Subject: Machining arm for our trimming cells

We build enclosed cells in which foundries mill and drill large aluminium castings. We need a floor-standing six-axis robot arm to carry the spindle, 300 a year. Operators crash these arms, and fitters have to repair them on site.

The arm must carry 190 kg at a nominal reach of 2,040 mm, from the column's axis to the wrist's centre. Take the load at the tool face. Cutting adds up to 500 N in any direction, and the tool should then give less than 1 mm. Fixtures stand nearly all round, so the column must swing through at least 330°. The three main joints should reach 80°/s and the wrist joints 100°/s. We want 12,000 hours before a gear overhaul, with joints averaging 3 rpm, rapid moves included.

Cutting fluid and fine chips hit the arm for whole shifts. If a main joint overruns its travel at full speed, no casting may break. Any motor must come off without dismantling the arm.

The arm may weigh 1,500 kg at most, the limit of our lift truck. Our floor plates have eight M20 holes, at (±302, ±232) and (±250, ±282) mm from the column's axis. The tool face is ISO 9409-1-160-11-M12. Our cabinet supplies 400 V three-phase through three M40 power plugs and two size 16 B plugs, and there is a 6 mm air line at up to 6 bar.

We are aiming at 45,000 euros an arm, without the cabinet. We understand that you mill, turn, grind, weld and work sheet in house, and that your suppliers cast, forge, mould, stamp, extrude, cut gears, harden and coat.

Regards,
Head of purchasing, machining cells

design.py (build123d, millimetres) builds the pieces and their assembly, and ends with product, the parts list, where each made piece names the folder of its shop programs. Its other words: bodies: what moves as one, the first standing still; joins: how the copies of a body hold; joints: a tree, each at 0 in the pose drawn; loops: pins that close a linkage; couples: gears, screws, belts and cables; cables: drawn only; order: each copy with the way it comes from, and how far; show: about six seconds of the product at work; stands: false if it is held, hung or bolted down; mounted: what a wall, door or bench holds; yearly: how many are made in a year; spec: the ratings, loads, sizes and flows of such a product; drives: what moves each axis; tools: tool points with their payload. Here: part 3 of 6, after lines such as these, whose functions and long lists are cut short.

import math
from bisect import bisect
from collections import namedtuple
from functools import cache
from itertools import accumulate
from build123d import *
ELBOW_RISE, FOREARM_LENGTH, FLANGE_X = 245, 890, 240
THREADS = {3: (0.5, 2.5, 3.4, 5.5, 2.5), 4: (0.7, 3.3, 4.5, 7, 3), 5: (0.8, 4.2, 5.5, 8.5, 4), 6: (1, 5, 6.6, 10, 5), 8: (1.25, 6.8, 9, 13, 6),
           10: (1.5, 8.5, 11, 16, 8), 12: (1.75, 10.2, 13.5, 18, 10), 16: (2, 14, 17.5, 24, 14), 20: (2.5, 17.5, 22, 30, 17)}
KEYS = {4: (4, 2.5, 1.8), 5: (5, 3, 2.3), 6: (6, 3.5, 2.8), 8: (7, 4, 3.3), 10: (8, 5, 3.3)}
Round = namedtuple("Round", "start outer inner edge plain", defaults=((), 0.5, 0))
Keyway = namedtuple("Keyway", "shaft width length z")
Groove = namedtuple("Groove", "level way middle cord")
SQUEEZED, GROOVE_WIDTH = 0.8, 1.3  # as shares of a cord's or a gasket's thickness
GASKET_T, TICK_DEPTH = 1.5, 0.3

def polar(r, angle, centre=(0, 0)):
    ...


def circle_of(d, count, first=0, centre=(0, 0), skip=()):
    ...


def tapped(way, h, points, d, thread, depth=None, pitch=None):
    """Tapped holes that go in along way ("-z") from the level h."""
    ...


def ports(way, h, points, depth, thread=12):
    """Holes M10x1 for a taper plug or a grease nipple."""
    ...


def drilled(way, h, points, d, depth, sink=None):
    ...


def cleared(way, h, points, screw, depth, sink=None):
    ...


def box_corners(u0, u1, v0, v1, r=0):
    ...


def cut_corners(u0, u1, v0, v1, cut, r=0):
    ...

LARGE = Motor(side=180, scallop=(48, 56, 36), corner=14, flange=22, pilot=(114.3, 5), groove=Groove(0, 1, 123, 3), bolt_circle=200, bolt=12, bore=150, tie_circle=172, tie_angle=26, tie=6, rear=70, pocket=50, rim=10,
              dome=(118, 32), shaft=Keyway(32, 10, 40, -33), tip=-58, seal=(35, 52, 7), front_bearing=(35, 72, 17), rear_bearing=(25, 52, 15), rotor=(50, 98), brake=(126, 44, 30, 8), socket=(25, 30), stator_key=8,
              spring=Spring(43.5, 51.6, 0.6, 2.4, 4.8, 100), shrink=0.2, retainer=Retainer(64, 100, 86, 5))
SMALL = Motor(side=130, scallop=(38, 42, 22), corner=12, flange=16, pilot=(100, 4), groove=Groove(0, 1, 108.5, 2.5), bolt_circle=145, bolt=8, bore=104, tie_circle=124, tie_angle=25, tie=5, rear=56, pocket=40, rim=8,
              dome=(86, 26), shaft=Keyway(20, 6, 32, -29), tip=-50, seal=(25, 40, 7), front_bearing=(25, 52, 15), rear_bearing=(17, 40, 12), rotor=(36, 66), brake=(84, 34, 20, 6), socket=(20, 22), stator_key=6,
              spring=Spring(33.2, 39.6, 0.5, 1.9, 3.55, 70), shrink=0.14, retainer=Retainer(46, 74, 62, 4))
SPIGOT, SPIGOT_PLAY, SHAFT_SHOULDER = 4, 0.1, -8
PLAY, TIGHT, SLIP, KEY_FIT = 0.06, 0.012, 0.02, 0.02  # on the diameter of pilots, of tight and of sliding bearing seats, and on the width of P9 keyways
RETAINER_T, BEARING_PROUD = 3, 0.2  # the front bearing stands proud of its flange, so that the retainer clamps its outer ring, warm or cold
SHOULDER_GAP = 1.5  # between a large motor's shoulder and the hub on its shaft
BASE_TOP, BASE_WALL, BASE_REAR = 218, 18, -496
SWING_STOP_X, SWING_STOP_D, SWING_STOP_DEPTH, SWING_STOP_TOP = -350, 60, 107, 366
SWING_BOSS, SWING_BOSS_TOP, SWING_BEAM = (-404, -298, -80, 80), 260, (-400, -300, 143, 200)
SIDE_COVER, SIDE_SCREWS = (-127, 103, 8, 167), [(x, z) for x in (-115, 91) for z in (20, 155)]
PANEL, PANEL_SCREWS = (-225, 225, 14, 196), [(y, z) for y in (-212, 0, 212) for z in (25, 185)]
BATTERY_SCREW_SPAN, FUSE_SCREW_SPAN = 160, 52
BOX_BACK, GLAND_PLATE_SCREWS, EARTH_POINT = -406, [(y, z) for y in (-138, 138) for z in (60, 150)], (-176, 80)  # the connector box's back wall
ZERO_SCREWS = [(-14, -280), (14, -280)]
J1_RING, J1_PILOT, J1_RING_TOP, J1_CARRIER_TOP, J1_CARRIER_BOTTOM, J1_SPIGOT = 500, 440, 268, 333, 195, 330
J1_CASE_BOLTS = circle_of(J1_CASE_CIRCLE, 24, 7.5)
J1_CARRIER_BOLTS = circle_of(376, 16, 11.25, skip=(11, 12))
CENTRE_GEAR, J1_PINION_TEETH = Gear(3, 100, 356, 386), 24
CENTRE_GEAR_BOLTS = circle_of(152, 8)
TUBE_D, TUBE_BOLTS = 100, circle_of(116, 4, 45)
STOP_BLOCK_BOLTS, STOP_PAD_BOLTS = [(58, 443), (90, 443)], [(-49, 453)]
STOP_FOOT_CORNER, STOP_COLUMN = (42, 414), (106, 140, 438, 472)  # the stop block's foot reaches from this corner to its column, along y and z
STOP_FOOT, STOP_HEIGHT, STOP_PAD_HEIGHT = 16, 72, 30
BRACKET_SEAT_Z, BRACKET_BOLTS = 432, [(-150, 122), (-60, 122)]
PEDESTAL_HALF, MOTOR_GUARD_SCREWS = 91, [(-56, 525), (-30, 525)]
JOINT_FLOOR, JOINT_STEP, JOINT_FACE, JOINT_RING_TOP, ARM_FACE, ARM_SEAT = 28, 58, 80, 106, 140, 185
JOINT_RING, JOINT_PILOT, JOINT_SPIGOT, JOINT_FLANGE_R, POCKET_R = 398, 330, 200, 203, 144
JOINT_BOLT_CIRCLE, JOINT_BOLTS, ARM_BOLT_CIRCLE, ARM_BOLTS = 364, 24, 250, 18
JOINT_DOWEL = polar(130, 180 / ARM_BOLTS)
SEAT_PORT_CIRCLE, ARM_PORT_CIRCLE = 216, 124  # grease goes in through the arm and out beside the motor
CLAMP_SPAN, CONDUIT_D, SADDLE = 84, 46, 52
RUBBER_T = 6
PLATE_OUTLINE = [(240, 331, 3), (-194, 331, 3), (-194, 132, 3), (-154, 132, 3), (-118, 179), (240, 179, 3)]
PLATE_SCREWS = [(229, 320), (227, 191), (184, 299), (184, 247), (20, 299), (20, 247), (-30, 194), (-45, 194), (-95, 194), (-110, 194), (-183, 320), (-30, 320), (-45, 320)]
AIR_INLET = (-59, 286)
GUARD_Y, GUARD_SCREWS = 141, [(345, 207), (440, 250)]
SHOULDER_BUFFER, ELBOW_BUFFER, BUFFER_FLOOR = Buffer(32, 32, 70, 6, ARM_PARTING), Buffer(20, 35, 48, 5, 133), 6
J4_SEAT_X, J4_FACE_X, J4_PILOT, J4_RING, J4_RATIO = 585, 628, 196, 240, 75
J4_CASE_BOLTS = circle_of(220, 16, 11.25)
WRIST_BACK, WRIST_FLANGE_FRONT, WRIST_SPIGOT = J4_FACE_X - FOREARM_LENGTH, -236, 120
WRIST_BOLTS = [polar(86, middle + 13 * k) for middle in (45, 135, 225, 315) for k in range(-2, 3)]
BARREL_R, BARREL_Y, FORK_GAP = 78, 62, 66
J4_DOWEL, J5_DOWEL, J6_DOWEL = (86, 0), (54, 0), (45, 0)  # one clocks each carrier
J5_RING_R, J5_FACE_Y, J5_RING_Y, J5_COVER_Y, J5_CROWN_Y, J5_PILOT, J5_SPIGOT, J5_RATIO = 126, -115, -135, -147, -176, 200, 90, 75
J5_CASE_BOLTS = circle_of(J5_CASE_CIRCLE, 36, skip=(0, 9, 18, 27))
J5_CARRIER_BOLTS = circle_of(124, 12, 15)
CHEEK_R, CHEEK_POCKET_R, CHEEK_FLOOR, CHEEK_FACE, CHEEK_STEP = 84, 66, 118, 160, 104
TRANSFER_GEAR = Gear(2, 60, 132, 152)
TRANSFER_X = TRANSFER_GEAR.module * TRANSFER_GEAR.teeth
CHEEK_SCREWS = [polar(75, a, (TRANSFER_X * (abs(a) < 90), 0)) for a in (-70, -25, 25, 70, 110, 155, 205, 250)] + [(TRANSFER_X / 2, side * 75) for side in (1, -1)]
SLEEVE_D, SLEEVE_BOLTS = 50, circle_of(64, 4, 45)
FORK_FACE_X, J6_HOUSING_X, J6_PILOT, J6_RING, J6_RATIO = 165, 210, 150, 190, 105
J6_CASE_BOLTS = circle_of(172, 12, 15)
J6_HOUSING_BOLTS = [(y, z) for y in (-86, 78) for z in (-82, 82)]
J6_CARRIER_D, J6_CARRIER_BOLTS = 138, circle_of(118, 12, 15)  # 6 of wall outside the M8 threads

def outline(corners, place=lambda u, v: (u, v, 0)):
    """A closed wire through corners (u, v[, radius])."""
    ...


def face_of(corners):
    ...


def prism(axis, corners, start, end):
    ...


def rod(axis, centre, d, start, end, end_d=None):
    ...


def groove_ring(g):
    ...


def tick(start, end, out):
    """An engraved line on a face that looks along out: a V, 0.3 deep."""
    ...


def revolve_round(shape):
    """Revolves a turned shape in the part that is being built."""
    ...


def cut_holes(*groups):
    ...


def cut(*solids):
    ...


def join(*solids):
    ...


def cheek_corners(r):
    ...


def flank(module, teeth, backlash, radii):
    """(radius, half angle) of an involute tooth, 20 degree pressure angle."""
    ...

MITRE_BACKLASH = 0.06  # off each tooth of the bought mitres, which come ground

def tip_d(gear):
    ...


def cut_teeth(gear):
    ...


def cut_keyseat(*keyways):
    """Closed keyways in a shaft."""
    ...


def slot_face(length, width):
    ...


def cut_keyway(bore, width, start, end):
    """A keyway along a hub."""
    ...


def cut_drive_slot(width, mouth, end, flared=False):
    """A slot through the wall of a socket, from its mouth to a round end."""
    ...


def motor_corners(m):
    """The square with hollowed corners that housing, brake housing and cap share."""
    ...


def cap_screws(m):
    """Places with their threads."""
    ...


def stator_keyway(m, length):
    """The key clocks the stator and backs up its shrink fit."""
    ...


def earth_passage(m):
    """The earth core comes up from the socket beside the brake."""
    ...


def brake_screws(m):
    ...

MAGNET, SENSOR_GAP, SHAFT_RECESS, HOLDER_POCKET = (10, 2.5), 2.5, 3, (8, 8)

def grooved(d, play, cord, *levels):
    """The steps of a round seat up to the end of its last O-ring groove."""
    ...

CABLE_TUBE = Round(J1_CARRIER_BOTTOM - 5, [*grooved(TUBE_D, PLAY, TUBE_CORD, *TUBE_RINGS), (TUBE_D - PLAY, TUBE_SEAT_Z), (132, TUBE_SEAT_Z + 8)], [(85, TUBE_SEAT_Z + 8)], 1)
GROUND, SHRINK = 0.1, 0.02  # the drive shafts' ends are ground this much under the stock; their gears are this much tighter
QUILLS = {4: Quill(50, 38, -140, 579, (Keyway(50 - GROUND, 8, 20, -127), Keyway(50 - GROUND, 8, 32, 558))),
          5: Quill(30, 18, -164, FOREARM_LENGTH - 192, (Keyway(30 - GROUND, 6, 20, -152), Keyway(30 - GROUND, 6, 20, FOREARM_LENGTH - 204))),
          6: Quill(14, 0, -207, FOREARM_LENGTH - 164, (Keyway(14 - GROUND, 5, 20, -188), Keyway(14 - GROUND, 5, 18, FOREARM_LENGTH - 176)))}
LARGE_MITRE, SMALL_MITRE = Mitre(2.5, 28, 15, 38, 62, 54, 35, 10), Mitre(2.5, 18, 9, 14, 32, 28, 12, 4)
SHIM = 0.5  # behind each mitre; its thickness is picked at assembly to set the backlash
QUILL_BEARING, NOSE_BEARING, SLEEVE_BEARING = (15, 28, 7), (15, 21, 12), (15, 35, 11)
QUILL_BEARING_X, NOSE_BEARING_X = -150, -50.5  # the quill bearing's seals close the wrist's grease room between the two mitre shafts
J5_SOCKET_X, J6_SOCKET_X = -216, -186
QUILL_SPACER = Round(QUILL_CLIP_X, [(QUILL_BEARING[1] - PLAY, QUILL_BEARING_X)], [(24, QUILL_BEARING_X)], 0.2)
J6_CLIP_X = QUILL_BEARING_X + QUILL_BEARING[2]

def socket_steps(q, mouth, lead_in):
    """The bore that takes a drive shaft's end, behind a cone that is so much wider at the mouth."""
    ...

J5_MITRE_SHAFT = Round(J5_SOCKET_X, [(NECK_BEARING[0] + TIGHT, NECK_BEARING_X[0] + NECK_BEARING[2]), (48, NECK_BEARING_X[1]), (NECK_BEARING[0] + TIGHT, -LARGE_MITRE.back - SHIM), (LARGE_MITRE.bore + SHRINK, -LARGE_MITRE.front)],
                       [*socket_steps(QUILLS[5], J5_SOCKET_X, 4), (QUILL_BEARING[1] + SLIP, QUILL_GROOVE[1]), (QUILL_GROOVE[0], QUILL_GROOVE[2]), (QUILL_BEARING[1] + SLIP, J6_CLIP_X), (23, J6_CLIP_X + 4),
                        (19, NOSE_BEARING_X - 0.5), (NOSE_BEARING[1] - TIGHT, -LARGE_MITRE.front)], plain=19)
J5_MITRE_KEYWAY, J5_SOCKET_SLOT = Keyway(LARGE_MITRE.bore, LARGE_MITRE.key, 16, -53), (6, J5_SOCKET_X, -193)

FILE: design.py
J6_MITRE_SHAFT = Round(J6_SOCKET_X, [(22, QUILL_BEARING_X - 3), (19, QUILL_BEARING_X), (15 + TIGHT, J6_CLIP_X), (14.3, J6_CLIP_X + 1.1), (NOSE_BEARING[0] - 0.01, -SMALL_MITRE.back - SHIM), (SMALL_MITRE.bore + SHRINK, -SMALL_MITRE.front)],
                       [*socket_steps(QUILLS[6], J6_SOCKET_X, 3), (0, -SMALL_MITRE.front)])
SMALL_MITRE_KEYWAY, J6_SOCKET_SLOT = Keyway(SMALL_MITRE.bore, SMALL_MITRE.key, 14, 23), (5, J6_SOCKET_X, -166)
J6_MITRE_KEYWAY = SMALL_MITRE_KEYWAY._replace(z=-SMALL_MITRE_KEYWAY.z)
SLEEVE_START, SLEEVE_END = 36, CHEEK_FLOOR + 8
SLEEVE_RING, SLEEVE_CORD = 96, 2.5
SLEEVE = Round(SLEEVE_START, [*grooved(SLEEVE_D, 0.02, SLEEVE_CORD, SLEEVE_RING), (SLEEVE_D - 0.02, CHEEK_FLOOR), (78, SLEEVE_END)],
               [(SLEEVE_BEARING[1] + SLIP, SLEEVE_START + SLEEVE_BEARING[2]), (29, SLEEVE_END - SLEEVE_BEARING[2]), (SLEEVE_BEARING[1] + SLIP, SLEEVE_END)])
SLEEVE_HOLES = cleared("-z", SLEEVE_END, SLEEVE_BOLTS, 5, 9)
CROSS_SHAFT = Round(SMALL_MITRE.front, [(SMALL_MITRE.bore + SHRINK, SMALL_MITRE.back + SHIM), (19, SLEEVE_START), (15 + TIGHT, TRANSFER_GEAR.end), (14.3, TRANSFER_GEAR.end + 1.1), (15, TRANSFER_GEAR.end + 5)])
TRANSFER_KEYWAY = Keyway(15, 5, 18, (TRANSFER_GEAR.start + TRANSFER_GEAR.end) / 2)
TRANSFER_GEAR_ROUND = Round(TRANSFER_GEAR.start, [(tip_d(TRANSFER_GEAR), TRANSFER_GEAR.end)], [(15.04, TRANSFER_GEAR.end)])


def make_j5_mitre_shaft():
    with BuildPart() as shaft:
        revolve_round(J5_MITRE_SHAFT)
        cut_keyseat(J5_MITRE_KEYWAY)
        cut_drive_slot(*J5_SOCKET_SLOT, flared=True)
    return shaft.part


def make_j6_mitre_shaft():
    with BuildPart() as shaft:
        revolve_round(J6_MITRE_SHAFT)
        cut_keyseat(J6_MITRE_KEYWAY)
        cut_drive_slot(*J6_SOCKET_SLOT, flared=True)
    return shaft.part


def make_quill_spacer():
    with BuildPart() as spacer:
        revolve_round(QUILL_SPACER)
    return spacer.part


@cache
def make_bearing_sleeve():
    with BuildPart() as sleeve:
        revolve_round(SLEEVE)
        cut_holes(SLEEVE_HOLES)
    return sleeve.part


@cache
def make_cross_shaft():
    with BuildPart() as shaft:
        revolve_round(CROSS_SHAFT)
        cut_keyseat(SMALL_MITRE_KEYWAY, TRANSFER_KEYWAY)
    return shaft.part


@cache
def make_transfer_gear():
    with BuildPart() as gear:
        revolve_round(TRANSFER_GEAR_ROUND)
        cut_teeth(TRANSFER_GEAR)
        cut_keyway(TRANSFER_GEAR_ROUND.inner[0][0], TRANSFER_KEYWAY.width, TRANSFER_GEAR.start, TRANSFER_GEAR.end)
    return gear.part


# ---- Outside of the wrist

J5_REDUCER_BACK = (190, -160)
J5_COVER_OUTSIDE = [(0, J5_CROWN_Y), (14, J5_CROWN_Y, 100), (103, J5_CROWN_Y + 8, 10), (106, J5_COVER_Y), (J5_RING_R, J5_COVER_Y, 2), (J5_RING_R, J5_RING_Y)]
J5_COVER_GROOVE = Groove(J5_RING_Y, -1, J5_REDUCER_BACK[0] + 2.5, 2.5)  # open to the bore
groove_r, groove_floor = J5_REDUCER_BACK[0] / 2 + GROOVE_WIDTH * J5_COVER_GROOVE.cord, J5_RING_Y - SQUEEZED * J5_COVER_GROOVE.cord
J5_COVER_INSIDE = [(groove_r, J5_RING_Y), (groove_r, groove_floor), (J5_REDUCER_BACK[0] / 2, groove_floor), (J5_REDUCER_BACK[0] / 2, J5_REDUCER_BACK[1] - 2), (0, J5_REDUCER_BACK[1] - 2)]
J5_COVER_HOLES = {"bolts": cleared("-z", J5_RING_Y, J5_CASE_BOLTS, 8, J5_RING_Y - J5_COVER_Y + 1), "plug": ports("+z", J5_CROWN_Y, [(0, 0)], 19, 17)}
J6_FACE_X, J6_SEAL, J6_POCKET_X, J6_LOBE_X, J6_SCALLOP_X = 198, (140, 160, 10), 194, 205, 183
J6_OUTLINE = [(-128, -58, 12), (-72, -120, 12), (62, -120, 12), (102, -80, 12), (102, 80, 12), (62, 122, 12), (-62, 122, 12), (-128, 60, 12)]
J6_LOBED_OUTLINE = [*J6_OUTLINE[:3], (110, -72, 40), (186, -36, 14), (186, 8, 14), (162, 52, 30), (84, 122, 12), *J6_OUTLINE[6:]]
J6_HOUSING_HOLES = cleared("-x", J6_HOUSING_X, J6_HOUSING_BOLTS, 8, J6_HOUSING_X - FORK_FACE_X + 1)
J6_SCALLOP_D, J6_SCALLOP_OUT = 30, 4  # each screw's scallop stands so much further out along y and z, and opens through the rim
J6_SCALLOPS = [tuple(v + math.copysign(J6_SCALLOP_OUT, v) for v in at) for at in J6_HOUSING_BOLTS]
J6_MARK_Y = -117
J6_MARK_HOLES = tapped("-x", J6_HOUSING_X, [(J6_MARK_Y, side * 17.2) for side in (1, -1)], 4, 8)  # the screws' heads lap the ends of the zero mark
# The tool face is ISO 9409-1-160-11-M12: circle 160, recess 100 H7, one dowel hole
TOOL_FLANGE = Round(J6_FACE_X, [(J6_SEAL[0], 213), (214, FLANGE_X)], [(70, J6_FACE_X + 5), (0, FLANGE_X - 8), (100, FLANGE_X)], 1)
TOOL_SCREW_X = 220
TOOL_HOLES = {"tool": tapped("-z", FLANGE_X, circle_of(160, 12, 90, skip=(0,)), 12, 16, 20), "dowel": drilled("-z", FLANGE_X, [polar(80, 90)], 12, 16),
              "carrier": cleared("-z", FLANGE_X, J6_CARRIER_BOLTS, 8, FLANGE_X - J6_FACE_X + 1, (14, FLANGE_X - TOOL_SCREW_X)), "carrier's dowel": drilled("+z", J6_FACE_X, [J6_DOWEL], 6, 11)}
J6_TICK = [(-r, 0, FLANGE_X) for r in (94, 107)]


def make_j5_cover():
    with BuildPart() as cover:
        revolve(Plane.XZ * face_of(J5_COVER_OUTSIDE + J5_COVER_INSIDE), Axis.Z)
        cut_holes(*J5_COVER_HOLES.values())
    return cover.part

def make_j6_housing():
    with BuildPart() as housing:
        add(prism("x", J6_OUTLINE, FORK_FACE_X, J6_LOBE_X))
        add(prism("x", J6_LOBED_OUTLINE, J6_LOBE_X, J6_HOUSING_X))
        cut(rod("x", (0, 0), J6_RING, FORK_FACE_X, J6_POCKET_X), rod("x", (0, 0), J6_SEAL[0] + 6, FORK_FACE_X, J6_HOUSING_X), rod("x", (0, 0), J6_SEAL[1], J6_HOUSING_X - J6_SEAL[2], J6_HOUSING_X))
        cut(*(rod("x", at, J6_SCALLOP_D, J6_SCALLOP_X, J6_HOUSING_X) for at in J6_SCALLOPS))
        cut_holes(J6_HOUSING_HOLES, J6_MARK_HOLES)
    return housing.part


def make_tool_flange():
    with BuildPart() as flange:
        revolve_round(TOOL_FLANGE)
        cut(tick(*J6_TICK, "+z"))
        cut_holes(*TOOL_HOLES.values())
    return flange.part


# ---- Stops. Two degrees past each end of their ranges J2 and J3 meet a column of soft aluminium, which flows at 105 MPa and is renewed after an overrun.
# Each stands with its whole foot on a casting, so its screws carry none of the blow. With 190 kg at reach, at full speed, rotor and weight counted:
#   J2 forward, 3.2 kJ: the block's column gives 21 of its 56, at 120 to 195 kN
#   J2 back, 3.0 kJ: the buffer gives 25 of its 70, at 98 to 152 kN
#   J3, 1.2 kJ: a buffer gives 15 of its 48, at 66 to 96 kN; the rubber on the lug only softens a touch at jogging speed, and is renewed with it
# J1 has no room for columns, so its dog bends a steel post: 5.4 kJ, rotor and motor's push counted, lean it 26 degrees, at 153 kN or more as the steel hardens


def buffer_hole(b):
    return cleared("-z", b.length, [(0, 0)], b.screw, b.length + 1, (THREADS[b.screw][3] + 1, b.length - BUFFER_FLOOR))


def buffer(b):
    with BuildPart() as block:
        with BuildSketch():
            Rectangle(b.across, b.width)
        extrude(amount=b.length)
        cut_holes(buffer_hole(b))
    return block.part


def make_shoulder_buffer():
    return buffer(SHOULDER_BUFFER)


@cache
def make_elbow_buffer():
    return buffer(ELBOW_BUFFER)


# The z of block and pad is the turret's x, from their seats
STOP_BLOCK_OUTLINE = box_corners(STOP_FOOT_CORNER[0], STOP_COLUMN[1], STOP_FOOT_CORNER[1], STOP_COLUMN[3], 3)
STOP_PAD_OUTLINE = box_corners(-68, -30, 428, 478, 3)
STOP_BLOCK_HOLES, STOP_PAD_HOLES = cleared("-z", STOP_FOOT, STOP_BLOCK_BOLTS, 8, STOP_FOOT + 1, (14, 9)), cleared("-z", STOP_PAD_HEIGHT, STOP_PAD_BOLTS, 12, STOP_PAD_HEIGHT + 1, (20, 13))


def make_stop_block():
    with BuildPart() as block:
        extrude(face_of(STOP_BLOCK_OUTLINE), STOP_FOOT)
        extrude(face_of(box_corners(*STOP_COLUMN, 3)), STOP_HEIGHT)
        cut_holes(STOP_BLOCK_HOLES)
    return block.part


def make_stop_pad():
    with BuildPart() as block:
        extrude(face_of(STOP_PAD_OUTLINE), STOP_PAD_HEIGHT)
        cut_holes(STOP_PAD_HOLES)
    return block.part


def make_swing_stop():
    with BuildPart() as post:
        revolve_round(Round(SWING_BOSS_TOP - SWING_STOP_DEPTH, [(SWING_STOP_D + 0.04, SWING_STOP_TOP)], edge=2))  # so much larger than its bore, for the press fit
    return post.part


# ---- Sheet metal. The flat lies in XY, bends run along x with an inside radius of one thickness

Sheet = namedtuple("Sheet", "t corners holes bends windows taps", defaults=((), (), ()))  # holes: (x, y, d); bends: (y, angle); taps: (x, y, thread[, fine pitch])
K_FACTOR = 0.38


def allowance(t, angle):
    return math.radians(abs(angle)) * t * (1 + K_FACTOR)


def unfold(t, corners):
    """From corners (distance along the underside, angle): the bends in the flat, and a function that lays a distance flat."""
    loss = [2 * t * (2 if angle > 0 else 1) * math.tan(math.radians(abs(angle)) / 2) - allowance(t, angle) for _, angle in corners]
    flat = lambda s: s - math.copysign(1, s) * sum(d * (1 if abs(s) > abs(c) else 0.5) for (c, _), d in zip(corners, loss) if c * s > 0 and abs(s) >= abs(c))
    return [(flat(c), angle) for c, angle in corners], flat


def flat_face(sheet):
    rounds = [Wire.make_circle(d / 2, Plane((x, y, 0))) for x, y, d, *_ in (*sheet.holes, *sheet.taps)]
    return Face(face_of(sheet.corners).outer_wire(), rounds + [outline(w) for w in sheet.windows])


def folded(sheet):
    flat, t = flat_face(sheet), sheet.t
    strip = lambda a, b: (flat & face_of(box_corners(-2000, 2000, min(a, b), max(a, b)))).faces()
    sides = [sorted((b for b in sheet.bends if b[0] * side > 0), key=lambda b: abs(b[0])) for side in (-1, 1)]
    first = [side * (abs(bends[0][0]) - allowance(t, bends[0][1]) / 2 if bends else 2000) for side, bends in zip((-1, 1), sides)]
    with BuildPart() as part:
        extrude(strip(*first), t, dir=(0, 0, 1))
        for side, bends in zip((-1, 1), sides):
            place = Location()
            for (y, angle), after in zip(bends, [*bends[1:], (side * 2000, 0)]):
                half = allowance(t, angle) / 2
                start, box = y - side * half, strip(y - half, y + half)[0].bounding_box()
                hinge = Pos(0, start, 2 * t if angle > 0 else -t)
                edge = Face(outline(box_corners(box.min.X, box.max.X, 0, t), lambda u, v: (u, start, v)))
                add(place * Solid.revolve(edge, abs(angle), Axis(hinge.position, (side * angle, 0, 0))))
                place = place * hinge * Rot(side * angle, 0, 0) * hinge.inverse() * Pos(0, -2 * side * half, 0)
                add([place * Solid.extrude(f, (0, 0, t)) for f in strip(y + side * half, after[0] - side * allowance(t, after[1]) / 2)])
    return part.part


def screw_holes(points, screw):
    return [(x, y, THREADS[screw][2]) for x, y in points]


def gasket(corners, screws, screw, window):
    return Sheet(GASKET_T, corners, screw_holes(screws, screw), windows=[window])


def cap_gasket(m):
    window = cut_corners(-41, 41, -41, 41, 26, 3)
    window[6:] = [(x, side * 15, 3) for x, side in ((-41, 1), (earth_passage(m)[0] - 5, 1), (earth_passage(m)[0] - 5, -1), (-41, -1))]
    return Sheet(GASKET_T, motor_corners(m), [(*p, THREADS[d][2]) for p, d in cap_screws(m)], windows=[window])


def retainer_sheet(m):
    bore, outside, circle, screw = m.retainer
    return Sheet(RETAINER_T, box_corners(-outside / 2, outside / 2, -outside / 2, outside / 2, outside / 2), [*screw_holes(circle_of(circle, 4), screw), (0, 0, bore)])


SIDE_COVER_SHEET = Sheet(3, box_corners(*SIDE_COVER, 6), screw_holes(SIDE_SCREWS, 8))
# Two housings of size 16 B, with their holes at 103 x 32, for the wrist motors and the signals; a round socket for each large motor
BASE_SOCKETS, BASE_SOCKET_SCREWS = [(70, 70), (-70, 105)], [(u * 103 / 2, v * 32 / 2) for u in (-1, 1) for v in (-1, 1)]
MAIN_SOCKETS, AIR_UNION = [(BASE_SOCKETS[0][0] + 54 * k, 136) for k in (-1, 0, 1)], (-170, 105)
PANEL_SHEET = Sheet(4, box_corners(*PANEL, 8), [*screw_holes(PANEL_SCREWS, 8), (*AIR_UNION, 16.5), *((*at, LARGE.socket[0] + 0.5) for at in MAIN_SOCKETS)],
                    windows=[box_corners(y - 43, y + 43, z - 18, z + 18, 3) for y, z in BASE_SOCKETS],
                    taps=[(y + u, z + v, 4) for y, z in BASE_SOCKETS for u, v in BASE_SOCKET_SCREWS])
# Each lead has its gland behind its socket: thread, and place on the plate as seen from the rear
GLANDS = {**{f"power {k + 1}": (20 if k < 3 else 16, BASE_SOCKETS[0][0] + 34 * (k % 3 - 1), 122 - 34 * (k // 3)) for k in range(6)},
          **{name: (12, BASE_SOCKETS[1][0] + 26 * (k % 3 - 1), 131 - 26 * (k // 3)) for k, name in enumerate([*(f"signal {n}" for n in range(1, 4)), "air", *(f"signal {n}" for n in range(4, 8)), "battery"])}}
GLAND_PLATE_SHEET = Sheet(5, box_corners(-150, 150, 42, 168, 10), screw_holes(GLAND_PLATE_SCREWS, 6), taps=[(y, z, d, 1.5) for d, y, z in GLANDS.values()])
SIDE_PLATE_SHEET = Sheet(2, PLATE_OUTLINE, [*screw_holes(PLATE_SCREWS, 6), (*AIR_INLET, 17), (107, 285, 6), (99, 266, 6)])
CHEEK_COVER_SHEET = Sheet(4, cheek_corners(CHEEK_R), screw_holes(CHEEK_SCREWS, 6))
SIDE_GASKET_SHEET = gasket(SIDE_COVER_SHEET.corners, SIDE_SCREWS, 8, box_corners(-102, 78, 32, 143, 14))
PANEL_GASKET_SHEET = gasket(PANEL_SHEET.corners, PANEL_SCREWS, 8, box_corners(-198, 198, 38, 172, 14))
CHEEK_GASKET_SHEET = gasket(cheek_corners(CHEEK_R), CHEEK_SCREWS, 6, cheek_corners(CHEEK_POCKET_R))
STOP_RUBBER_SHEET = Sheet(RUBBER_T, box_corners(-26, 26, -10, 10, 3), [])
ZERO_MARK_SHEET, ZERO_TICK = Sheet(1, box_corners(-15, 15, -7, 7, 1), []), (0.3, 12)

ZERO_FOOT, ZERO_HEIGHT = 19, 65  # inside the bend; the engraved side faces out
bends, flat = unfold(3, [(ZERO_FOOT, -90)])
ZERO_PLATE_SHEET = Sheet(3, box_corners(-27, 27, -9, flat(ZERO_FOOT + ZERO_HEIGHT), 2), screw_holes([(x, 0) for x, _ in ZERO_SCREWS], 5), bends)

BRACKET_FOOT, BRACKET_WINDOW, CONDUIT_GLAND = 30, (-62, 645), 63
bends, flat = unfold(5, [(-BRACKET_FOOT, 90)])
upright = lambda z: flat(-BRACKET_FOOT - (z - BRACKET_SEAT_Z))
BRACKET_SHEET = Sheet(5, [(-172, 16, 5), (-172, upright(470), 20), (-205, upright(785), 12), (-8, upright(819), 20), (40, upright(778), 12), (40, upright(740), 30), (-38, upright(470), 20), (-38, 16, 5)],
                      [*screw_holes([(x, 0) for x, _ in BRACKET_BOLTS], 10), (BRACKET_WINDOW[0], upright(BRACKET_WINDOW[1]), CONDUIT_GLAND + 0.5)], bends)

MOTOR_GUARD_CORNER, MOTOR_GUARD_SLOPE = (-170, 562), 65
on_guard = lambda x, z, *r: (*polar(math.dist((x, z), MOTOR_GUARD_CORNER), math.degrees(math.atan2(z - MOTOR_GUARD_CORNER[1], x - MOTOR_GUARD_CORNER[0])) - MOTOR_GUARD_SLOPE), *r)
MOTOR_GUARD_SHEET = Sheet(4, [(0, 180, 8), (0, -14), on_guard(-87, 510, 10), on_guard(-18, 510, 4), on_guard(-18, 540, 4), on_guard(-62, 546, 6), on_guard(-62, 700, 10), (140, -14), (140, 180, 8)],
                          screw_holes([on_guard(*p) for p in MOTOR_GUARD_SCREWS], 6), [(0.1, -90)])

CLAMP_T = 2
bends, flat = unfold(CLAMP_T, [(side * s, a) for side in (-1, 1) for s, a in ((SADDLE / 2, -90), (SADDLE * 1.5, 90))])
clamp_hole = flat(SADDLE + CLAMP_SPAN / 2)
CLAMP_SHEET = Sheet(CLAMP_T, box_corners(-15, 15, -clamp_hole - 9, clamp_hole + 9, 4), screw_holes([(0, -clamp_hole), (0, clamp_hole)], 8), bends)

GUARD_TOP, GUARD_HALF, GUARD_FOLD = 418, 70, 55
GUARD_FLANK = (GUARD_Y - GUARD_HALF) / math.cos(math.radians(GUARD_FOLD))
bends, flat = unfold(2, [(side * s, a) for side in (-1, 1) for s, a in ((GUARD_HALF, -GUARD_FOLD), (GUARD_HALF + GUARD_FLANK, GUARD_FOLD - 90))])
on_tab = lambda z: flat(GUARD_HALF + GUARD_FLANK + GUARD_TOP - GUARD_FLANK * math.sin(math.radians(GUARD_FOLD)) - z)
upper, lower = flat(GUARD_HALF), flat(GUARD_HALF + GUARD_FLANK)
guard_half = [(108, upper + 8), (324, lower - 8), (324, on_tab(188), 8), (358, on_tab(188), 8), (468, on_tab(236), 10), (474, lower + 8), (474, lower - 8), (531, upper + 8), (531, upper - 8), (612, 34, 6)]
TOOL_BRACKET_SCREWS = [(560, -14), (560, 14)]
TOP_GUARD_SHEET = Sheet(2, guard_half + [(x, -y, *r) for x, y, *r in guard_half[::-1]],
                        [*screw_holes([(x, on_tab(z)) for x, z in GUARD_SCREWS] + [(GUARD_SCREWS[0][0], -on_tab(GUARD_SCREWS[0][1]))], 8), *screw_holes(TOOL_BRACKET_SCREWS, 5), (165, -upper - 20, 9), (215, -upper - 20, 9)], bends)

TOOL_BRACKET_FOOT, TOOL_BRACKET_RISE, TOOL_BRACKET_TOP = 18, 52, 52
bends, flat = unfold(3, [(TOOL_BRACKET_FOOT, 90), (TOOL_BRACKET_FOOT + TOOL_BRACKET_RISE, -90), (TOOL_BRACKET_FOOT + TOOL_BRACKET_RISE + TOOL_BRACKET_TOP, -42)])
TOOL_BRACKET_SHEET = Sheet(3, box_corners(-26, 26, -10, flat(TOOL_BRACKET_FOOT + TOOL_BRACKET_RISE + TOOL_BRACKET_TOP + 68), 4),
                           [*screw_holes([(y, 0) for _, y in TOOL_BRACKET_SCREWS], 5), (0, flat(TOOL_BRACKET_FOOT + TOOL_BRACKET_RISE / 2), 16.5)], bends)


def make_side_cover():
    return folded(SIDE_COVER_SHEET)


def make_connector_panel():
    return folded(PANEL_SHEET)


def make_gland_plate():
    return folded(GLAND_PLATE_SHEET)


def make_side_gasket():
    return folded(SIDE_GASKET_SHEET)


def make_panel_gasket():
    return folded(PANEL_GASKET_SHEET)


def make_cheek_gasket():
    return folded(CHEEK_GASKET_SHEET)


@cache
def make_large_cap_gasket():
    return folded(cap_gasket(LARGE))


@cache
def make_small_cap_gasket():
    return folded(cap_gasket(SMALL))


@cache
def make_large_retainer():
    return folded(retainer_sheet(LARGE))


@cache
def make_small_retainer():
    return folded(retainer_sheet(SMALL))


def make_zero_plate():
    with BuildPart() as plate:
        add(folded(ZERO_PLATE_SHEET))
        with BuildSketch(Plane((0, ZERO_FOOT + ZERO_PLATE_SHEET.t, ZERO_TICK[1] / 2 + 1 - ZERO_HEIGHT), x_dir=(1, 0, 0), z_dir=(0, 1, 0))):
            Rectangle(*ZERO_TICK)
        extrude(amount=-TICK_DEPTH, mode=Mode.SUBTRACT)
    return plate.part


@cache
def make_zero_mark():
    with BuildPart() as mark:
        extrude(flat_face(ZERO_MARK_SHEET), ZERO_MARK_SHEET.t)
        with BuildSketch(Plane.XY.offset(ZERO_MARK_SHEET.t)):
            Rectangle(*ZERO_TICK)
        extrude(amount=-TICK_DEPTH, mode=Mode.SUBTRACT)
    return mark.part


def make_cable_bracket():
    return folded(BRACKET_SHEET)


def make_motor_guard():
    return folded(MOTOR_GUARD_SHEET)


@cache
def make_conduit_clamp():
    return folded(CLAMP_SHEET)


@cache
def make_stop_rubber():
    return folded(STOP_RUBBER_SHEET)


def make_side_plate():
    return folded(SIDE_PLATE_SHEET)


def make_top_guard():
    return folded(TOP_GUARD_SHEET)


def make_tool_bracket():
    return folded(TOOL_BRACKET_SHEET)


def make_cheek_cover():
    return folded(CHEEK_COVER_SHEET)


# ---- Bought parts


@cache
def turned(start, outer, inner=(), edge=0.5):
    with BuildPart() as part:
        revolve_round(Round(start, outer, inner, edge))
    return part.part


@cache
def make_cap_screw(d, length):
    """ISO 4762"""
    with BuildPart() as screw:
        revolve_round(Round(-length, [(d, 0), (THREADS[d][3], d)], edge=d / 12))
        with BuildSketch(Plane.XY.offset(d)):
            RegularPolygon(THREADS[d][4] / 2, 6, major_radius=False)
        extrude(amount=-0.55 * d, mode=Mode.SUBTRACT)
    return screw.part


@cache
def make_button_screw(d, length):
    """ISO 7380"""
    with BuildPart() as screw:
        revolve(Plane.XZ * face_of([(0, -length), (d / 2 - 0.5, -length), (d / 2, 0.5 - length), (d / 2, 0), (0.875 * d, 0), (0.875 * d, 0.12 * d), (0.62 * d, 0.55 * d, 0.3 * d), (0, 0.55 * d)]), Axis.Z)
        with BuildSketch(Plane.XY.offset(0.55 * d)):
            RegularPolygon(d / 3, 6, major_radius=False)
        extrude(amount=-0.35 * d, mode=Mode.SUBTRACT)
    return screw.part


@cache
def make_nut(d, across, height, insert=0):
    with BuildPart() as nut:
        with BuildSketch():
            RegularPolygon(across / 2, 6, major_radius=False, rotation=30)
        extrude(amount=height)
        if insert:
            add(rod("z", (0, 0), across - 0.5, height, height + insert, across - 1.6))
        cut(rod("z", (0, 0), d, 0, height + insert))
    return nut.part


DOWEL, LARGE_DOWEL, DIAMOND_PRESS = (6, 20), (10, 24), 0.02
DIAMOND_HEAD, DIAMOND_LAND, DIAMOND_ANGLE = 0.99, 0.3, 60  # a diamond pin's head and its two lands as shares of the shank, and the angle between the flats beside a land


def make_dowel(size):
    return turned(0, (size,), edge=size[0] / 10)


@cache
def make_diamond_dowel(size):
    """Its shank is pressed in. Its head bears along y only, so it clocks a piece that a pilot or a round dowel, somewhere along x, has located."""
    d, length = size
    r, land, slope = DIAMOND_HEAD * d / 2, DIAMOND_LAND * d / 2, math.tan(math.radians(DIAMOND_ANGLE / 2))
    tip = math.sqrt(r**2 - land**2) + land / slope
    with BuildPart() as pin:
        revolve_round(Round(0, [(d + DIAMOND_PRESS, length / 2), (2 * r, length)], edge=d / 10))
        cut(*(prism("z", [(0, -tip), (side * tip * slope, 0), (0, tip), (side * d, 0)], length / 2, length) for side in (1, -1)))
    return pin.part


def make_magnet():
    return turned(0, (MAGNET,), edge=0.2)


def make_ring(bore, outside, width):
    return turned(0, ((outside, width),), ((bore, width),), 0)


@cache
def make_wave_spring(size):
    """Three waves, drawn 0.15 into each of the faces that it presses on."""
    rise = (size.fitted + 0.3 - size.t) / 2
    rims = [Edge.make_spline([(*polar(d / 2, 10 * k), rise * (1 - math.cos(math.radians(30 * k))) - 0.15) for k in range(36)], periodic=True) for d in (size.bore, size.outside)]
    with BuildPart() as spring:
        add(Solid.extrude(Face.make_surface_from_curves(*rims), (0, 0, size.t)))
    return spring.part


NEEDLE_D, NEEDLES, NEEDLE_CUP_WALL = 2, 20, 1


@cache
def make_needle_cup(size):
    bore, outside, width = size
    with BuildPart() as cup:
        Cylinder(outside / 2, width)
        fillet(cup.edges().filter_by(GeomType.CIRCLE), 0.8 * NEEDLE_CUP_WALL)  # drawn and rolled over
        Cylinder(outside / 2 - NEEDLE_CUP_WALL, width - 2 * NEEDLE_CUP_WALL, mode=Mode.SUBTRACT)
        Cylinder(bore / 2 + 0.2 * NEEDLE_D, width, mode=Mode.SUBTRACT)  # the lips keep the cage in
    return Pos(0, 0, width / 2) * cup.part


@cache
def make_needles(size):
    bore, _, width = size
    middle, room = (bore + NEEDLE_D) / 2, width - 2 * NEEDLE_CUP_WALL
    with BuildPart() as needles:
        Cylinder(middle + 0.25 * NEEDLE_D, room - 0.2)  # the cage
        Cylinder(middle - 0.2 * NEEDLE_D, room, mode=Mode.SUBTRACT)
        with PolarLocations(middle, NEEDLES):
            Cylinder(NEEDLE_D / 2 - 0.01, room - 0.4 * NEEDLE_D - 0.6)
    return Pos(0, 0, width / 2) * needles.part


def bearing_split(size):
    return size[0] + 0.32 * (size[1] - size[0])


def make_inner_ring(size):
    split, w = bearing_split(size), size[2]
    return turned(0, ((split, 0.35 * w), (split - 1.2, 0.65 * w), (split, w)), ((size[0], w),), 0.6)


def make_outer_ring(size):
    # Balls, cage and seals are drawn as one with the outer ring
    split, shield, w = bearing_split(size) + 0.08, size[1] - 0.3 * (size[1] - size[0]), size[2]
    return turned(0, ((size[1], w),), ((shield, 0.6), (split, 0.35 * w + 0.04), (split - 1.2, 0.65 * w - 0.04), (split, w - 0.6), (shield, w)), 0.6)


@cache
def make_seal(size):
    """A lip seal; its air side lies on z = 0."""
    r, h, w = size[0] / 2, (size[1] - size[0]) / 2, size[2]
    shape = [(0.9, 0), (1, 0.1), (1, 0.9), (0.9, 1), (0.74, 1), (0.72, 0.3), (0.34, 0.3), (0.4, 0.85), (0.2, 0.95), (0, 0.75), (0, 0.65), (0.16, 0.3), (0, 0.12), (0, 0.04), (0.2, 0)]
    with BuildPart() as seal:
        revolve(Plane.XZ * face_of([(r + a * h, b * w) for a, b in shape]), Axis.Z)
    return seal.part


@cache
def make_o_ring(middle, cord):
    with BuildPart() as ring:
        Torus(middle / 2, cord / 2)
    return ring.part


@cache
def make_key(width, length):
    """DIN 6885 A"""
    with BuildPart() as key:
        extrude(slot_face(length, width), KEYS[width][0])
    return key.part


@cache
def make_circlip(groove, free_edge, thickness, lug):
    """DIN 471 or 472, as it sits in its groove, with the lugs for the pliers."""
    gap, reach = groove / 6, groove / 2 + math.copysign(0.52 * lug, free_edge - groove)
    turn = math.degrees(math.asin((gap / 2 + 0.4 * lug) / reach))
    with BuildPart() as clip:
        with BuildSketch():
            Circle(max(groove, free_edge) / 2)
            Circle(min(groove, free_edge) / 2, mode=Mode.SUBTRACT)
            with Locations(*(polar(reach, side * turn - 90) for side in (1, -1))):
                Circle(0.48 * lug)
                Circle(0.2 * lug, mode=Mode.SUBTRACT)
            Rectangle(gap, groove, align=(Align.CENTER, Align.MAX), mode=Mode.SUBTRACT)
        extrude(amount=thickness)
    return clip.part


@cache
def make_mitre(m):
    """A catalogue mitre gear; the axes meet at the origin and the hub points to +z."""
    r, slant = m.module * m.teeth / 2, math.sqrt(0.5)
    cone = r / slant
    toe = 1 - m.face / cone
    on_back = lambda v, scale=1: ((r + v * slant) * scale, (r - v * slant) * scale)
    root, under = -1.25 * m.module, -2.2 * m.module
    points = flank(m.module, m.teeth / slant, MITRE_BACKLASH, [cone + k * m.module for k in (-1.6, -0.8, -0.3, 0.3, 0.95)])
    profile = [polar(radius, side * angle) for side in (1, -1) for radius, angle in points[::side]]
    tooth = Solid.make_loft([Wire.make_polygon([(on_back(v - cone, s)[0], u * s, on_back(v - cone, s)[1]) for v, u in profile]) for s in (0.995, toe + 0.005)], ruled=True)
    front = max(m.front, on_back(under, toe)[1])
    with BuildPart() as gear:
        revolve(Plane.XZ * face_of([(m.bore / 2, front), (on_back(under, toe)[0], front), *([on_back(under, toe)] if front > on_back(under, toe)[1] else []), on_back(root, toe), on_back(root),
                                    on_back(under - 3), (m.hub / 2, on_back(under - 3)[1]), (m.hub / 2, m.back), (m.bore / 2, m.back)]), Axis.Z)
        add([Rot(0, 0, 360 * k / m.teeth) * tooth for k in range(m.teeth)])
        cut_keyway(m.bore, m.key, front - 1, m.back)
    return gear.part


@cache
def make_stator(m, length):
    """A laminated stack with potted end windings; z = 0 is the housing's front end."""
    gap, winding = m.rotor[1] + 2, m.bore - 10
    with BuildPart() as stator:
        revolve_round(Round(8, [(winding, 24), (m.bore + m.shrink, length - 24), (winding, length - 8)], [(gap + 6, 24), (gap, length - 24), (gap + 6, length - 8)], 1))
        cut_keyseat(stator_keyway(m, length))
    return stator.part


def make_rotor(m, length):
    return turned(SPIGOT + 20, ((m.rotor[1], length - 24),), ((m.rotor[0], length - 24),))


@cache
def make_brake_body(m):
    """z = 0 is its mounting face, on the brake housing's floor."""
    d, height, bore, _ = m.brake
    with BuildPart() as brake:
        revolve_round(Round(-height, [(d, 0)], [(bore + 16.1, 6 - height), (d - 28, 14 - height), (bore + 16.1, -2), (m.rear_bearing[1] + 2, 0)]))
        cut_holes(cleared("+z", -height, brake_screws(m), 5, height + 1))
    return brake.part


@cache
def make_brake_disc(m):
    d, height, bore, key = m.brake
    with BuildPart() as disc:
        revolve_round(Round(2 - height, [(bore + 16, 6.2 - height), (d - 30, 13.8 - height), (bore + 16, -4)], [(bore, -4)]))
        cut_keyway(bore, key, -height, 0)
    return disc.part


# Reducers along z: the case's outside, its bore, its bolts and their size, the O-rings in case and carrier, and the main bearings' levels.
# They are ordered to the joints' sizes, with their own seal between case and carrier; discs, cranks, pins and balls aren't drawn
Reducer = namedtuple("Reducer", "case bore bolts bolt grooves bearings")
J1_REDUCER = Reducer(Round(BASE_TOP - 18, [(J1_PILOT - PLAY, BASE_TOP), (J1_RING, J1_RING_TOP), (J1_PILOT, 315)]), 410, J1_CASE_BOLTS, 12, [Groove(BASE_TOP, 1, 448, 3.5), Groove(J1_CARRIER_TOP, -1, 344, 3.5)], (212, 290))
JOINT_REDUCER = Reducer(Round(JOINT_STEP + 1, [(JOINT_PILOT - PLAY, JOINT_FACE), (JOINT_RING, JOINT_RING_TOP), (JOINT_PILOT, ARM_FACE - 8)]), 300, circle_of(JOINT_BOLT_CIRCLE, JOINT_BOLTS, 7.5), 12, [Groove(JOINT_FACE, 1, 340, 3.5), Groove(ARM_FACE, -1, 216, 3.5)], (66, 112))
J4_REDUCER = Reducer(Round(J4_SEAT_X - 35, [(J4_PILOT - PLAY, J4_SEAT_X), (J4_RING, J4_SEAT_X + 21)]), 176, J4_CASE_BOLTS, 10, [Groove(J4_SEAT_X, 1, 203, 2.5), Groove(J4_FACE_X, -1, 138, 2.5)], (555, 590))
J5_REDUCER = Reducer(Round(J5_REDUCER_BACK[1], [(J5_REDUCER_BACK[0] - PLAY, J5_RING_Y), (2 * J5_RING_R - 4, J5_FACE_Y), (J5_PILOT - PLAY, -FORK_GAP - 6)]), 170, J5_CASE_BOLTS, 8, [Groove(J5_FACE_Y, -1, 210, 2.5), Groove(-BARREL_Y, -1, 141.5, 2.5)], (-152, -92))
J6_REDUCER = Reducer(Round(FORK_FACE_X - 11, [(J6_PILOT - PLAY, FORK_FACE_X), (J6_RING - PLAY, FORK_FACE_X + 15), (154, 192)]), J6_CARRIER_D, J6_CASE_BOLTS, 8, [Groove(FORK_FACE_X, 1, 156.5, 2.5)], (158, 176))
RACE = (8, 12)  # depth on the diameter and width of a main bearing
JOINT_CARRIER_HOLES = tapped("-z", ARM_FACE, circle_of(ARM_BOLT_CIRCLE, ARM_BOLTS), 16, 30)
J4_CARRIER_HOLES = tapped("-z", J4_FACE_X, WRIST_BOLTS, 10, 16, 17)
J6_CARRIER_HOLES = tapped("-z", J6_FACE_X, J6_CARRIER_BOLTS, 8, 16)
J1_INPUT_HOLES = tapped("-z", CENTRE_GEAR.start, CENTRE_GEAR_BOLTS, 8, 14, 15)
J5_CARRIER_SINK = 11
J5_INPUT_KEYWAY = J5_MITRE_KEYWAY


def races(r, play):
    return [rod("z", (0, 0), r.bore + RACE[0] - 2 * play, z + play, z + RACE[1] - play) for z in r.bearings]


def reducer_case(r):
    with BuildPart() as case:
        revolve_round(r.case._replace(inner=[(r.bore, r.case.outer[-1][1])], edge=1))
        cut(*races(r, 0), groove_ring(r.grooves[0]), Compound([rod("z", p, THREADS[r.bolt][2], r.case.start, r.case.outer[-1][1]) for p in r.bolts]))
    return case.part


def reducer_carrier(r, shape, *holes):
    with BuildPart() as carrier:
        revolve_round(shape._replace(edge=1))
        join(*(race - rod("z", (0, 0), r.bore - 4, -1000, 1000) for race in races(r, 0.05)))
        cut(*(groove_ring(g) for g in r.grooves[1:]))
        cut_holes(*holes)
    return carrier.part


def make_j1_case():
    return reducer_case(J1_REDUCER)


def make_j1_carrier():
    top = J1_CARRIER_TOP + 8
    return reducer_carrier(J1_REDUCER, Round(J1_CARRIER_BOTTOM, [(409.9, J1_CARRIER_TOP), (J1_SPIGOT - PLAY, top)], [(TUBE_D, 213), (140, 260), (150, 280), (140, top)]),
                           cleared("+z", J1_CARRIER_BOTTOM, J1_CARRIER_BOLTS, 16, J1_CARRIER_TOP - J1_CARRIER_BOTTOM + 1))


def make_j1_input():
    with BuildPart() as sleeve:
        revolve_round(Round(215, [(139.9, 260.05), (149.9, 279.95), (139.9, J1_CARRIER_TOP + 9), (170, CENTRE_GEAR.start), (130 - PLAY, CENTRE_GEAR.start + 6)], [(110, CENTRE_GEAR.start + 6)]))
        cut_holes(J1_INPUT_HOLES)
    return sleeve.part


@cache
def make_joint_case():
    return reducer_case(JOINT_REDUCER)


@cache
def make_joint_carrier():
    return reducer_carrier(JOINT_REDUCER, Round(JOINT_FLOOR + 6, [(270, JOINT_STEP - 2), (299.9, ARM_FACE), (JOINT_SPIGOT - PLAY, ARM_FACE + 6)], [(56, 70), (72, 100), (40, 126), (0, ARM_FACE + 6)]), JOINT_CARRIER_HOLES,
                           drilled("-z", ARM_FACE, [(JOINT_DOWEL[0], -JOINT_DOWEL[1])], LARGE_DOWEL[0], 13), drilled("-z", ARM_FACE + 6, circle_of(ARM_PORT_CIRCLE, 3), 20, ARM_FACE - JOINT_FLOOR))  # the grease passes through


@cache
def make_joint_input():
    with BuildPart() as gear:
        revolve_round(Round(SHOULDER_GAP - SHAFT_SHOULDER, [(55.9, 70.05), (71.9, 99.95), (39.9, 124)], [(LARGE.shaft.shaft, 2 - LARGE.tip), (0, 124)]))
        cut_keyway(LARGE.shaft.shaft, LARGE.shaft.width, 0, -LARGE.tip)
    return gear.part


def make_j4_case():
    return reducer_case(J4_REDUCER)


def make_j4_carrier():
    end = J4_FACE_X + 5
    return reducer_carrier(J4_REDUCER, Round(J4_SEAT_X - 33, [(175.9, J4_SEAT_X + 22), (J4_PILOT, J4_FACE_X), (WRIST_SPIGOT - PLAY, end)], [(68, 585), (78, 600), (68, 613), (44, end)]), J4_CARRIER_HOLES,
                           drilled("-z", J4_FACE_X, [J4_DOWEL], DOWEL[0], 11))


def make_j4_input():
    q = QUILLS[4]
    with BuildPart() as sleeve:
        revolve_round(Round(q.end - 44, [(67.9, 585.05), (77.9, 599.95), (67.9, 612)], [(q.d - GROUND + 0.04, q.end + 1), (38, 612)]))
        cut_keyway(q.d - GROUND, q.keyways[1].width, q.end - 45, q.end)
    return sleeve.part


def make_j5_case():
    return reducer_case(J5_REDUCER)


def make_j5_carrier():
    back, end = J5_REDUCER_BACK[1], 4 - BARREL_Y
    return reducer_carrier(J5_REDUCER, Round(back, [(169.9, -FORK_GAP - 6), (150, -BARREL_Y), (J5_SPIGOT - PLAY, end)], [(20, -141), (44, -120), (54, -100), (44, -LARGE_MITRE.back - 2), (60, end)]),
                           cleared("+z", back, J5_CARRIER_BOLTS, 10, -BARREL_Y - back + 1, (17, J5_CARRIER_SINK)), drilled("-z", -BARREL_Y, [J5_DOWEL], DOWEL[0], 11))


def make_j5_input():
    with BuildPart() as shaft:
        revolve_round(Round(-140, [(43.9, -119.95), (53.9, -100.05), (43.9, -LARGE_MITRE.back - SHIM), (LARGE_MITRE.bore + SHRINK, -LARGE_MITRE.front)]))
        cut_keyseat(J5_INPUT_KEYWAY)
    return shaft.part


def make_j6_case():
    return reducer_case(J6_REDUCER)


def make_j6_carrier():
    end = J6_FACE_X + 4
    return reducer_carrier(J6_REDUCER, Round(FORK_FACE_X - 9, [(J6_CARRIER_D - 0.1, J6_FACE_X), (70 - PLAY, end)], [(30, 166), (38, 178), (30, 191), (0, end)]), J6_CARRIER_HOLES, drilled("-z", J6_FACE_X, [J6_DOWEL], DOWEL[0], 11))

J6_INPUT_KEYWAY = SMALL_MITRE_KEYWAY._replace(z=TRANSFER_X + SMALL_MITRE_KEYWAY.z)


def make_j6_input():
    with BuildPart() as shaft:
        revolve_round(Round(TRANSFER_X + SMALL_MITRE.front, [(SMALL_MITRE.bore + SHRINK, TRANSFER_X + SMALL_MITRE.back + SHIM), (29.9, 166.05), (37.9, 177.95), (29.9, 190)]))
        cut_keyseat(J6_INPUT_KEYWAY)
    return shaft.part


# Round connectors: mounting thread and its length, collar, coupling thread, height, and the plug's outlet (height, length)
Connector = namedtuple("Connector", "thread length collar coupling height outlet")
LARGE_POWER, POWER, SIGNAL = Connector(LARGE.socket[0], 12, 46, 40, 26, (50, 52)), Connector(SMALL.socket[0], 9, 26, 23, 20, (36, 34)), Connector(16, 8, 20, 12, 14, (27, 28))


def make_socket(c):
    return turned(-c.length, ((c.thread, 0), (c.collar, 4), (c.coupling, c.height)), ((c.thread - 6, -1), (0, c.height)))


COUPLER_LENGTH, COUPLER_THREAD = 14, 8


def make_tool_coupler():
    """A feed-through, M12 A-coded to IEC 61076-2-101: pins for the robot's lead, and shrouded sockets for the tool's."""
    return turned(-COUPLER_LENGTH, ((SIGNAL.thread, 0), (SIGNAL.collar, 4), (SIGNAL.coupling, SIGNAL.height)), ((SIGNAL.coupling, COUPLER_THREAD + 1 - COUPLER_LENGTH), (0, SIGNAL.height)))


def make_coupler_cap():
    """It seals the coupler until a tool is plugged in."""
    return turned(-COUPLER_THREAD, ((SIGNAL.coupling, 0), (15, 6)))


@cache
def make_plug(c):
    """Angled; its cable leaves along +x."""
    with BuildPart() as plug:
        revolve_round(Round(6, [(c.coupling + 6, c.height + 3), (c.coupling + 3, c.outlet[0] + c.coupling / 2 + 1)], [(c.coupling, c.height), (0, c.outlet[0] + c.coupling / 2 + 1)], 1))
        add(rod("x", (0, c.outlet[0]), c.coupling - 1, 0, c.outlet[1]))
    return plug.part


@cache
def make_base_socket():
    """A bulkhead housing of size 16 B with its insert."""
    with BuildPart() as socket:
        extrude(face_of(box_corners(-57, 57, -22, 22, 4)), 4)
        extrude(Pos(0, 0, 4) * face_of(box_corners(-46, 46, -21, 21, 4)), 25)
        extrude(face_of(box_corners(-41, 41, -17, 17, 3)), -12)
        extrude(Pos(0, 0, 29) * face_of(box_corners(-41, 41, -17, 17, 3)), -14, mode=Mode.SUBTRACT)
        cut_holes(cleared("-z", 4, BASE_SOCKET_SCREWS, 4, 5))
    return socket.part


D_CELL, CELL_PITCH = (34.2, 61.5), 36  # IEC 60086 LR20, largest size
CELL_PLACES = [((k - 1.5) * CELL_PITCH, -D_CELL[1] / 2, 19.5) for k in range(4)]


def make_cell():
    return turned(0, ((D_CELL[0], D_CELL[1] - 1.5), (9, D_CELL[1])))


def make_battery_holder():
    with BuildPart() as holder:
        extrude(face_of(box_corners(-86, 86, -10, 10, 4)), 3)
        extrude(face_of(box_corners(-74, 74, -34, 34, 3)), 26)
        for x, y, z in CELL_PLACES:
            cut(rod("y", (x, z), D_CELL[0] + 0.5, y, -y), prism("z", box_corners(x - D_CELL[0] / 2 + 0.7, x + D_CELL[0] / 2 - 0.7, y, -y), z, 27))
        cut_holes(cleared("-z", 3, [(side * BATTERY_SCREW_SPAN / 2, 0) for side in (1, -1)], 4, 4))
    return holder.part


def make_fuse_holder():
    """Closed, for one fuse 5 x 20."""
    with BuildPart() as holder:
        extrude(slot_face(FUSE_SCREW_SPAN + 10, 12), 3)
        extrude(face_of(box_corners(-20, 20, -7, 7, 2)), 16)
        cut_holes(cleared("-z", 3, [(side * FUSE_SCREW_SPAN / 2, 0) for side in (1, -1)], 4, 4))
    return holder.part


GLAND_SIZES = {12: (15, 22, 6), 16: (19, 25, 9), 20: (24, 28, 12), CONDUIT_GLAND: (68, 40, CONDUIT_D - 1)}  # by thread: across flats, height, and the lead that it grips
CONDUIT_GLAND_THREAD, CONDUIT_NUT, SOCKET_NUT = 12, (CONDUIT_GLAND, 70, 6), (LARGE.socket[0], 30, 4)


@cache
def make_gland(d, thread=8):
    across, height, bore = GLAND_SIZES[d]
    with BuildPart() as gland:
        with BuildSketch():
            RegularPolygon(across / 2, 6, major_radius=False)
        extrude(amount=3.5)
        revolve_round(Round(-thread, [(d, 5.5), (1.12 * across, height - 5), (1.06 * across, height, d)]))
        cut(rod("z", (0, 0), bore, -thread, height))
    return gland.part


LINER_HALF, LINER_BORE = 18, CONDUIT_D - 1


@cache
def make_conduit_liner():
    """It fills a saddle, with a lip on each side of it, and squeezes the conduit."""
    section = lambda lip: box_corners(-SADDLE / 2 - lip, SADDLE / 2 + lip, -SADDLE, lip, CLAMP_T + 1)
    with BuildPart() as liner:
        add(prism("x", section(0), -LINER_HALF, LINER_HALF))
        join(*(prism("x", section(CLAMP_T), side * (LINER_HALF - 3), side * LINER_HALF) for side in (1, -1)))
        cut(rod("x", (0, -SADDLE / 2), LINER_BORE, -LINER_HALF, LINER_HALF))
    return liner.part


def make_insert(d, depth, leads):
    """A rubber plug with a hole 0.3 smaller than each lead; its flange lies on z = 0."""
    with BuildPart() as insert:
        revolve_round(Round(-depth, [(d, 0), (d + 6, 3)]))
        cut(*(rod("z", place, lead - 0.3, -depth, 3) for lead, place in leads))
    return insert.part


def make_tube_bush():
    """It keeps the leads off the tube's lower edge; its flange lies under z = 0."""
    bore = CABLE_TUBE.inner[0][0]
    with BuildPart() as bush:
        revolve(Plane.XZ * face_of([(bore / 2 - 3, -4, 3), (bore / 2 + 5, -4, 1), (bore / 2 + 5, 0), (bore / 2 + 0.04, 0), (bore / 2 + 0.04, 14), (bore / 2 - 1, 15), (bore / 2 - 3, 15, 1)]), Axis.Z)
    return bush.part


RING_TERMINAL_HOLE = 6.4  # hole in the ring
RING_TERMINAL_B = 12  # ring's outer diameter
RING_TERMINAL_T = 1  # ring thickness
RING_TERMINAL_F = 13  # from the stud's axis to the sleeve
RING_TERMINAL_H = 13.5  # sleeve length
RING_TERMINAL_BARREL = 5.6  # barrel's outer diameter; its bore is BARREL - 2 T
RING_TERMINAL_BARRELL = 6.2  # barrel length
RING_TERMINAL_SLEEVE = 6.7  # sleeve diameter before crimping


@cache
def make_ring_terminal_terminal():
    with BuildPart() as terminal:
        with BuildSketch():
            Circle(RING_TERMINAL_B / 2)
            with Locations((RING_TERMINAL_F / 2 - 0.1, 0)):
                Rectangle(RING_TERMINAL_F - 0.2, 0.85 * RING_TERMINAL_BARREL)  # the neck, which runs into the barrel
            Circle(RING_TERMINAL_HOLE / 2, mode=Mode.SUBTRACT)
        extrude(amount=RING_TERMINAL_T)
        with BuildSketch(Plane.YZ.offset(RING_TERMINAL_F - 0.8)):
            with Locations((0, RING_TERMINAL_BARREL / 2)):
                Circle(RING_TERMINAL_BARREL / 2)
                Circle(RING_TERMINAL_BARREL / 2 - RING_TERMINAL_T, mode=Mode.SUBTRACT)
        extrude(amount=RING_TERMINAL_BARRELL)
    return terminal.part


@cache
def make_ring_terminal_sleeve():
    with BuildPart() as sleeve:
        with BuildSketch(Plane.YZ.offset(RING_TERMINAL_F)):
            with Locations((0, RING_TERMINAL_BARREL / 2)):
                Circle(RING_TERMINAL_SLEEVE / 2)
                Circle(RING_TERMINAL_BARREL / 2 + 0.03, mode=Mode.SUBTRACT)
        extrude(amount=RING_TERMINAL_H)
        fillet(sleeve.edges().filter_by(GeomType.CIRCLE).group_by(Axis.X)[-1].sort_by(SortBy.RADIUS)[-1], 0.2)
    return sleeve.part


TERMINAL_END = (RING_TERMINAL_F + RING_TERMINAL_H, 0, RING_TERMINAL_BARREL / 2)
PANEL_NUT_D = 16  # thread, major diameter
PANEL_NUT_PITCH = 1.5  # thread pitch
PANEL_NUT_AF = 19  # width across flats
PANEL_NUT_T = 2.8  # thickness


def make_panel_nut_nut():
    r, c = PANEL_NUT_D / 2, 0.2 * PANEL_NUT_PITCH  # thread drawn at its major diameter, with a small lead-in
    rise = 0.052 * PANEL_NUT_AF  # the corners are turned off at 30 degrees on the outer face
    with BuildPart() as nut:
        with BuildSketch(Plane.XZ):
            with BuildLine():
                Polyline((r + c, 0), (0.58 * PANEL_NUT_AF, 0), (0.58 * PANEL_NUT_AF, PANEL_NUT_T - rise), (0.49 * PANEL_NUT_AF, PANEL_NUT_T), (r + c, PANEL_NUT_T), (r, PANEL_NUT_T - c), (r, c), close=True)
            make_face()
        revolve(axis=Axis.Z)
        with BuildSketch():
            RegularPolygon(PANEL_NUT_AF / 2, 6, major_radius=False)
        extrude(amount=PANEL_NUT_T, mode=Mode.INTERSECT)
    return nut.part


@cache
def make_screw_plug(d=10, length=8):
    """A taper plug DIN 906, M10x1, or a set screw ISO 4026."""
    with BuildPart() as plug:
        revolve_round(Round(-length, [(d, 0)]))
        with BuildSketch():
            RegularPolygon(d / 4, 6, major_radius=False)
        extrude(amount=-4, mode=Mode.SUBTRACT)
    return plug.part


GREASE_NIPPLE_D = 10  # thread, major diameter
GREASE_NIPPLE_DEEP = 5.5  # length of the thread
GREASE_NIPPLE_AF = 11  # hexagon, across flats
GREASE_NIPPLE_BODY = 3  # height of the hexagon
GREASE_NIPPLE_ANGLE = 0  # the head's lean from the thread's axis
GREASE_NIPPLE_Z = 3  # height at which the head's axis leaves the thread's
GREASE_NIPPLE_OUT = 0  # along the head's axis to its foot
GREASE_NIPPLE_HEAD = 6.5  # diameter of the head's bead, which the coupler grips
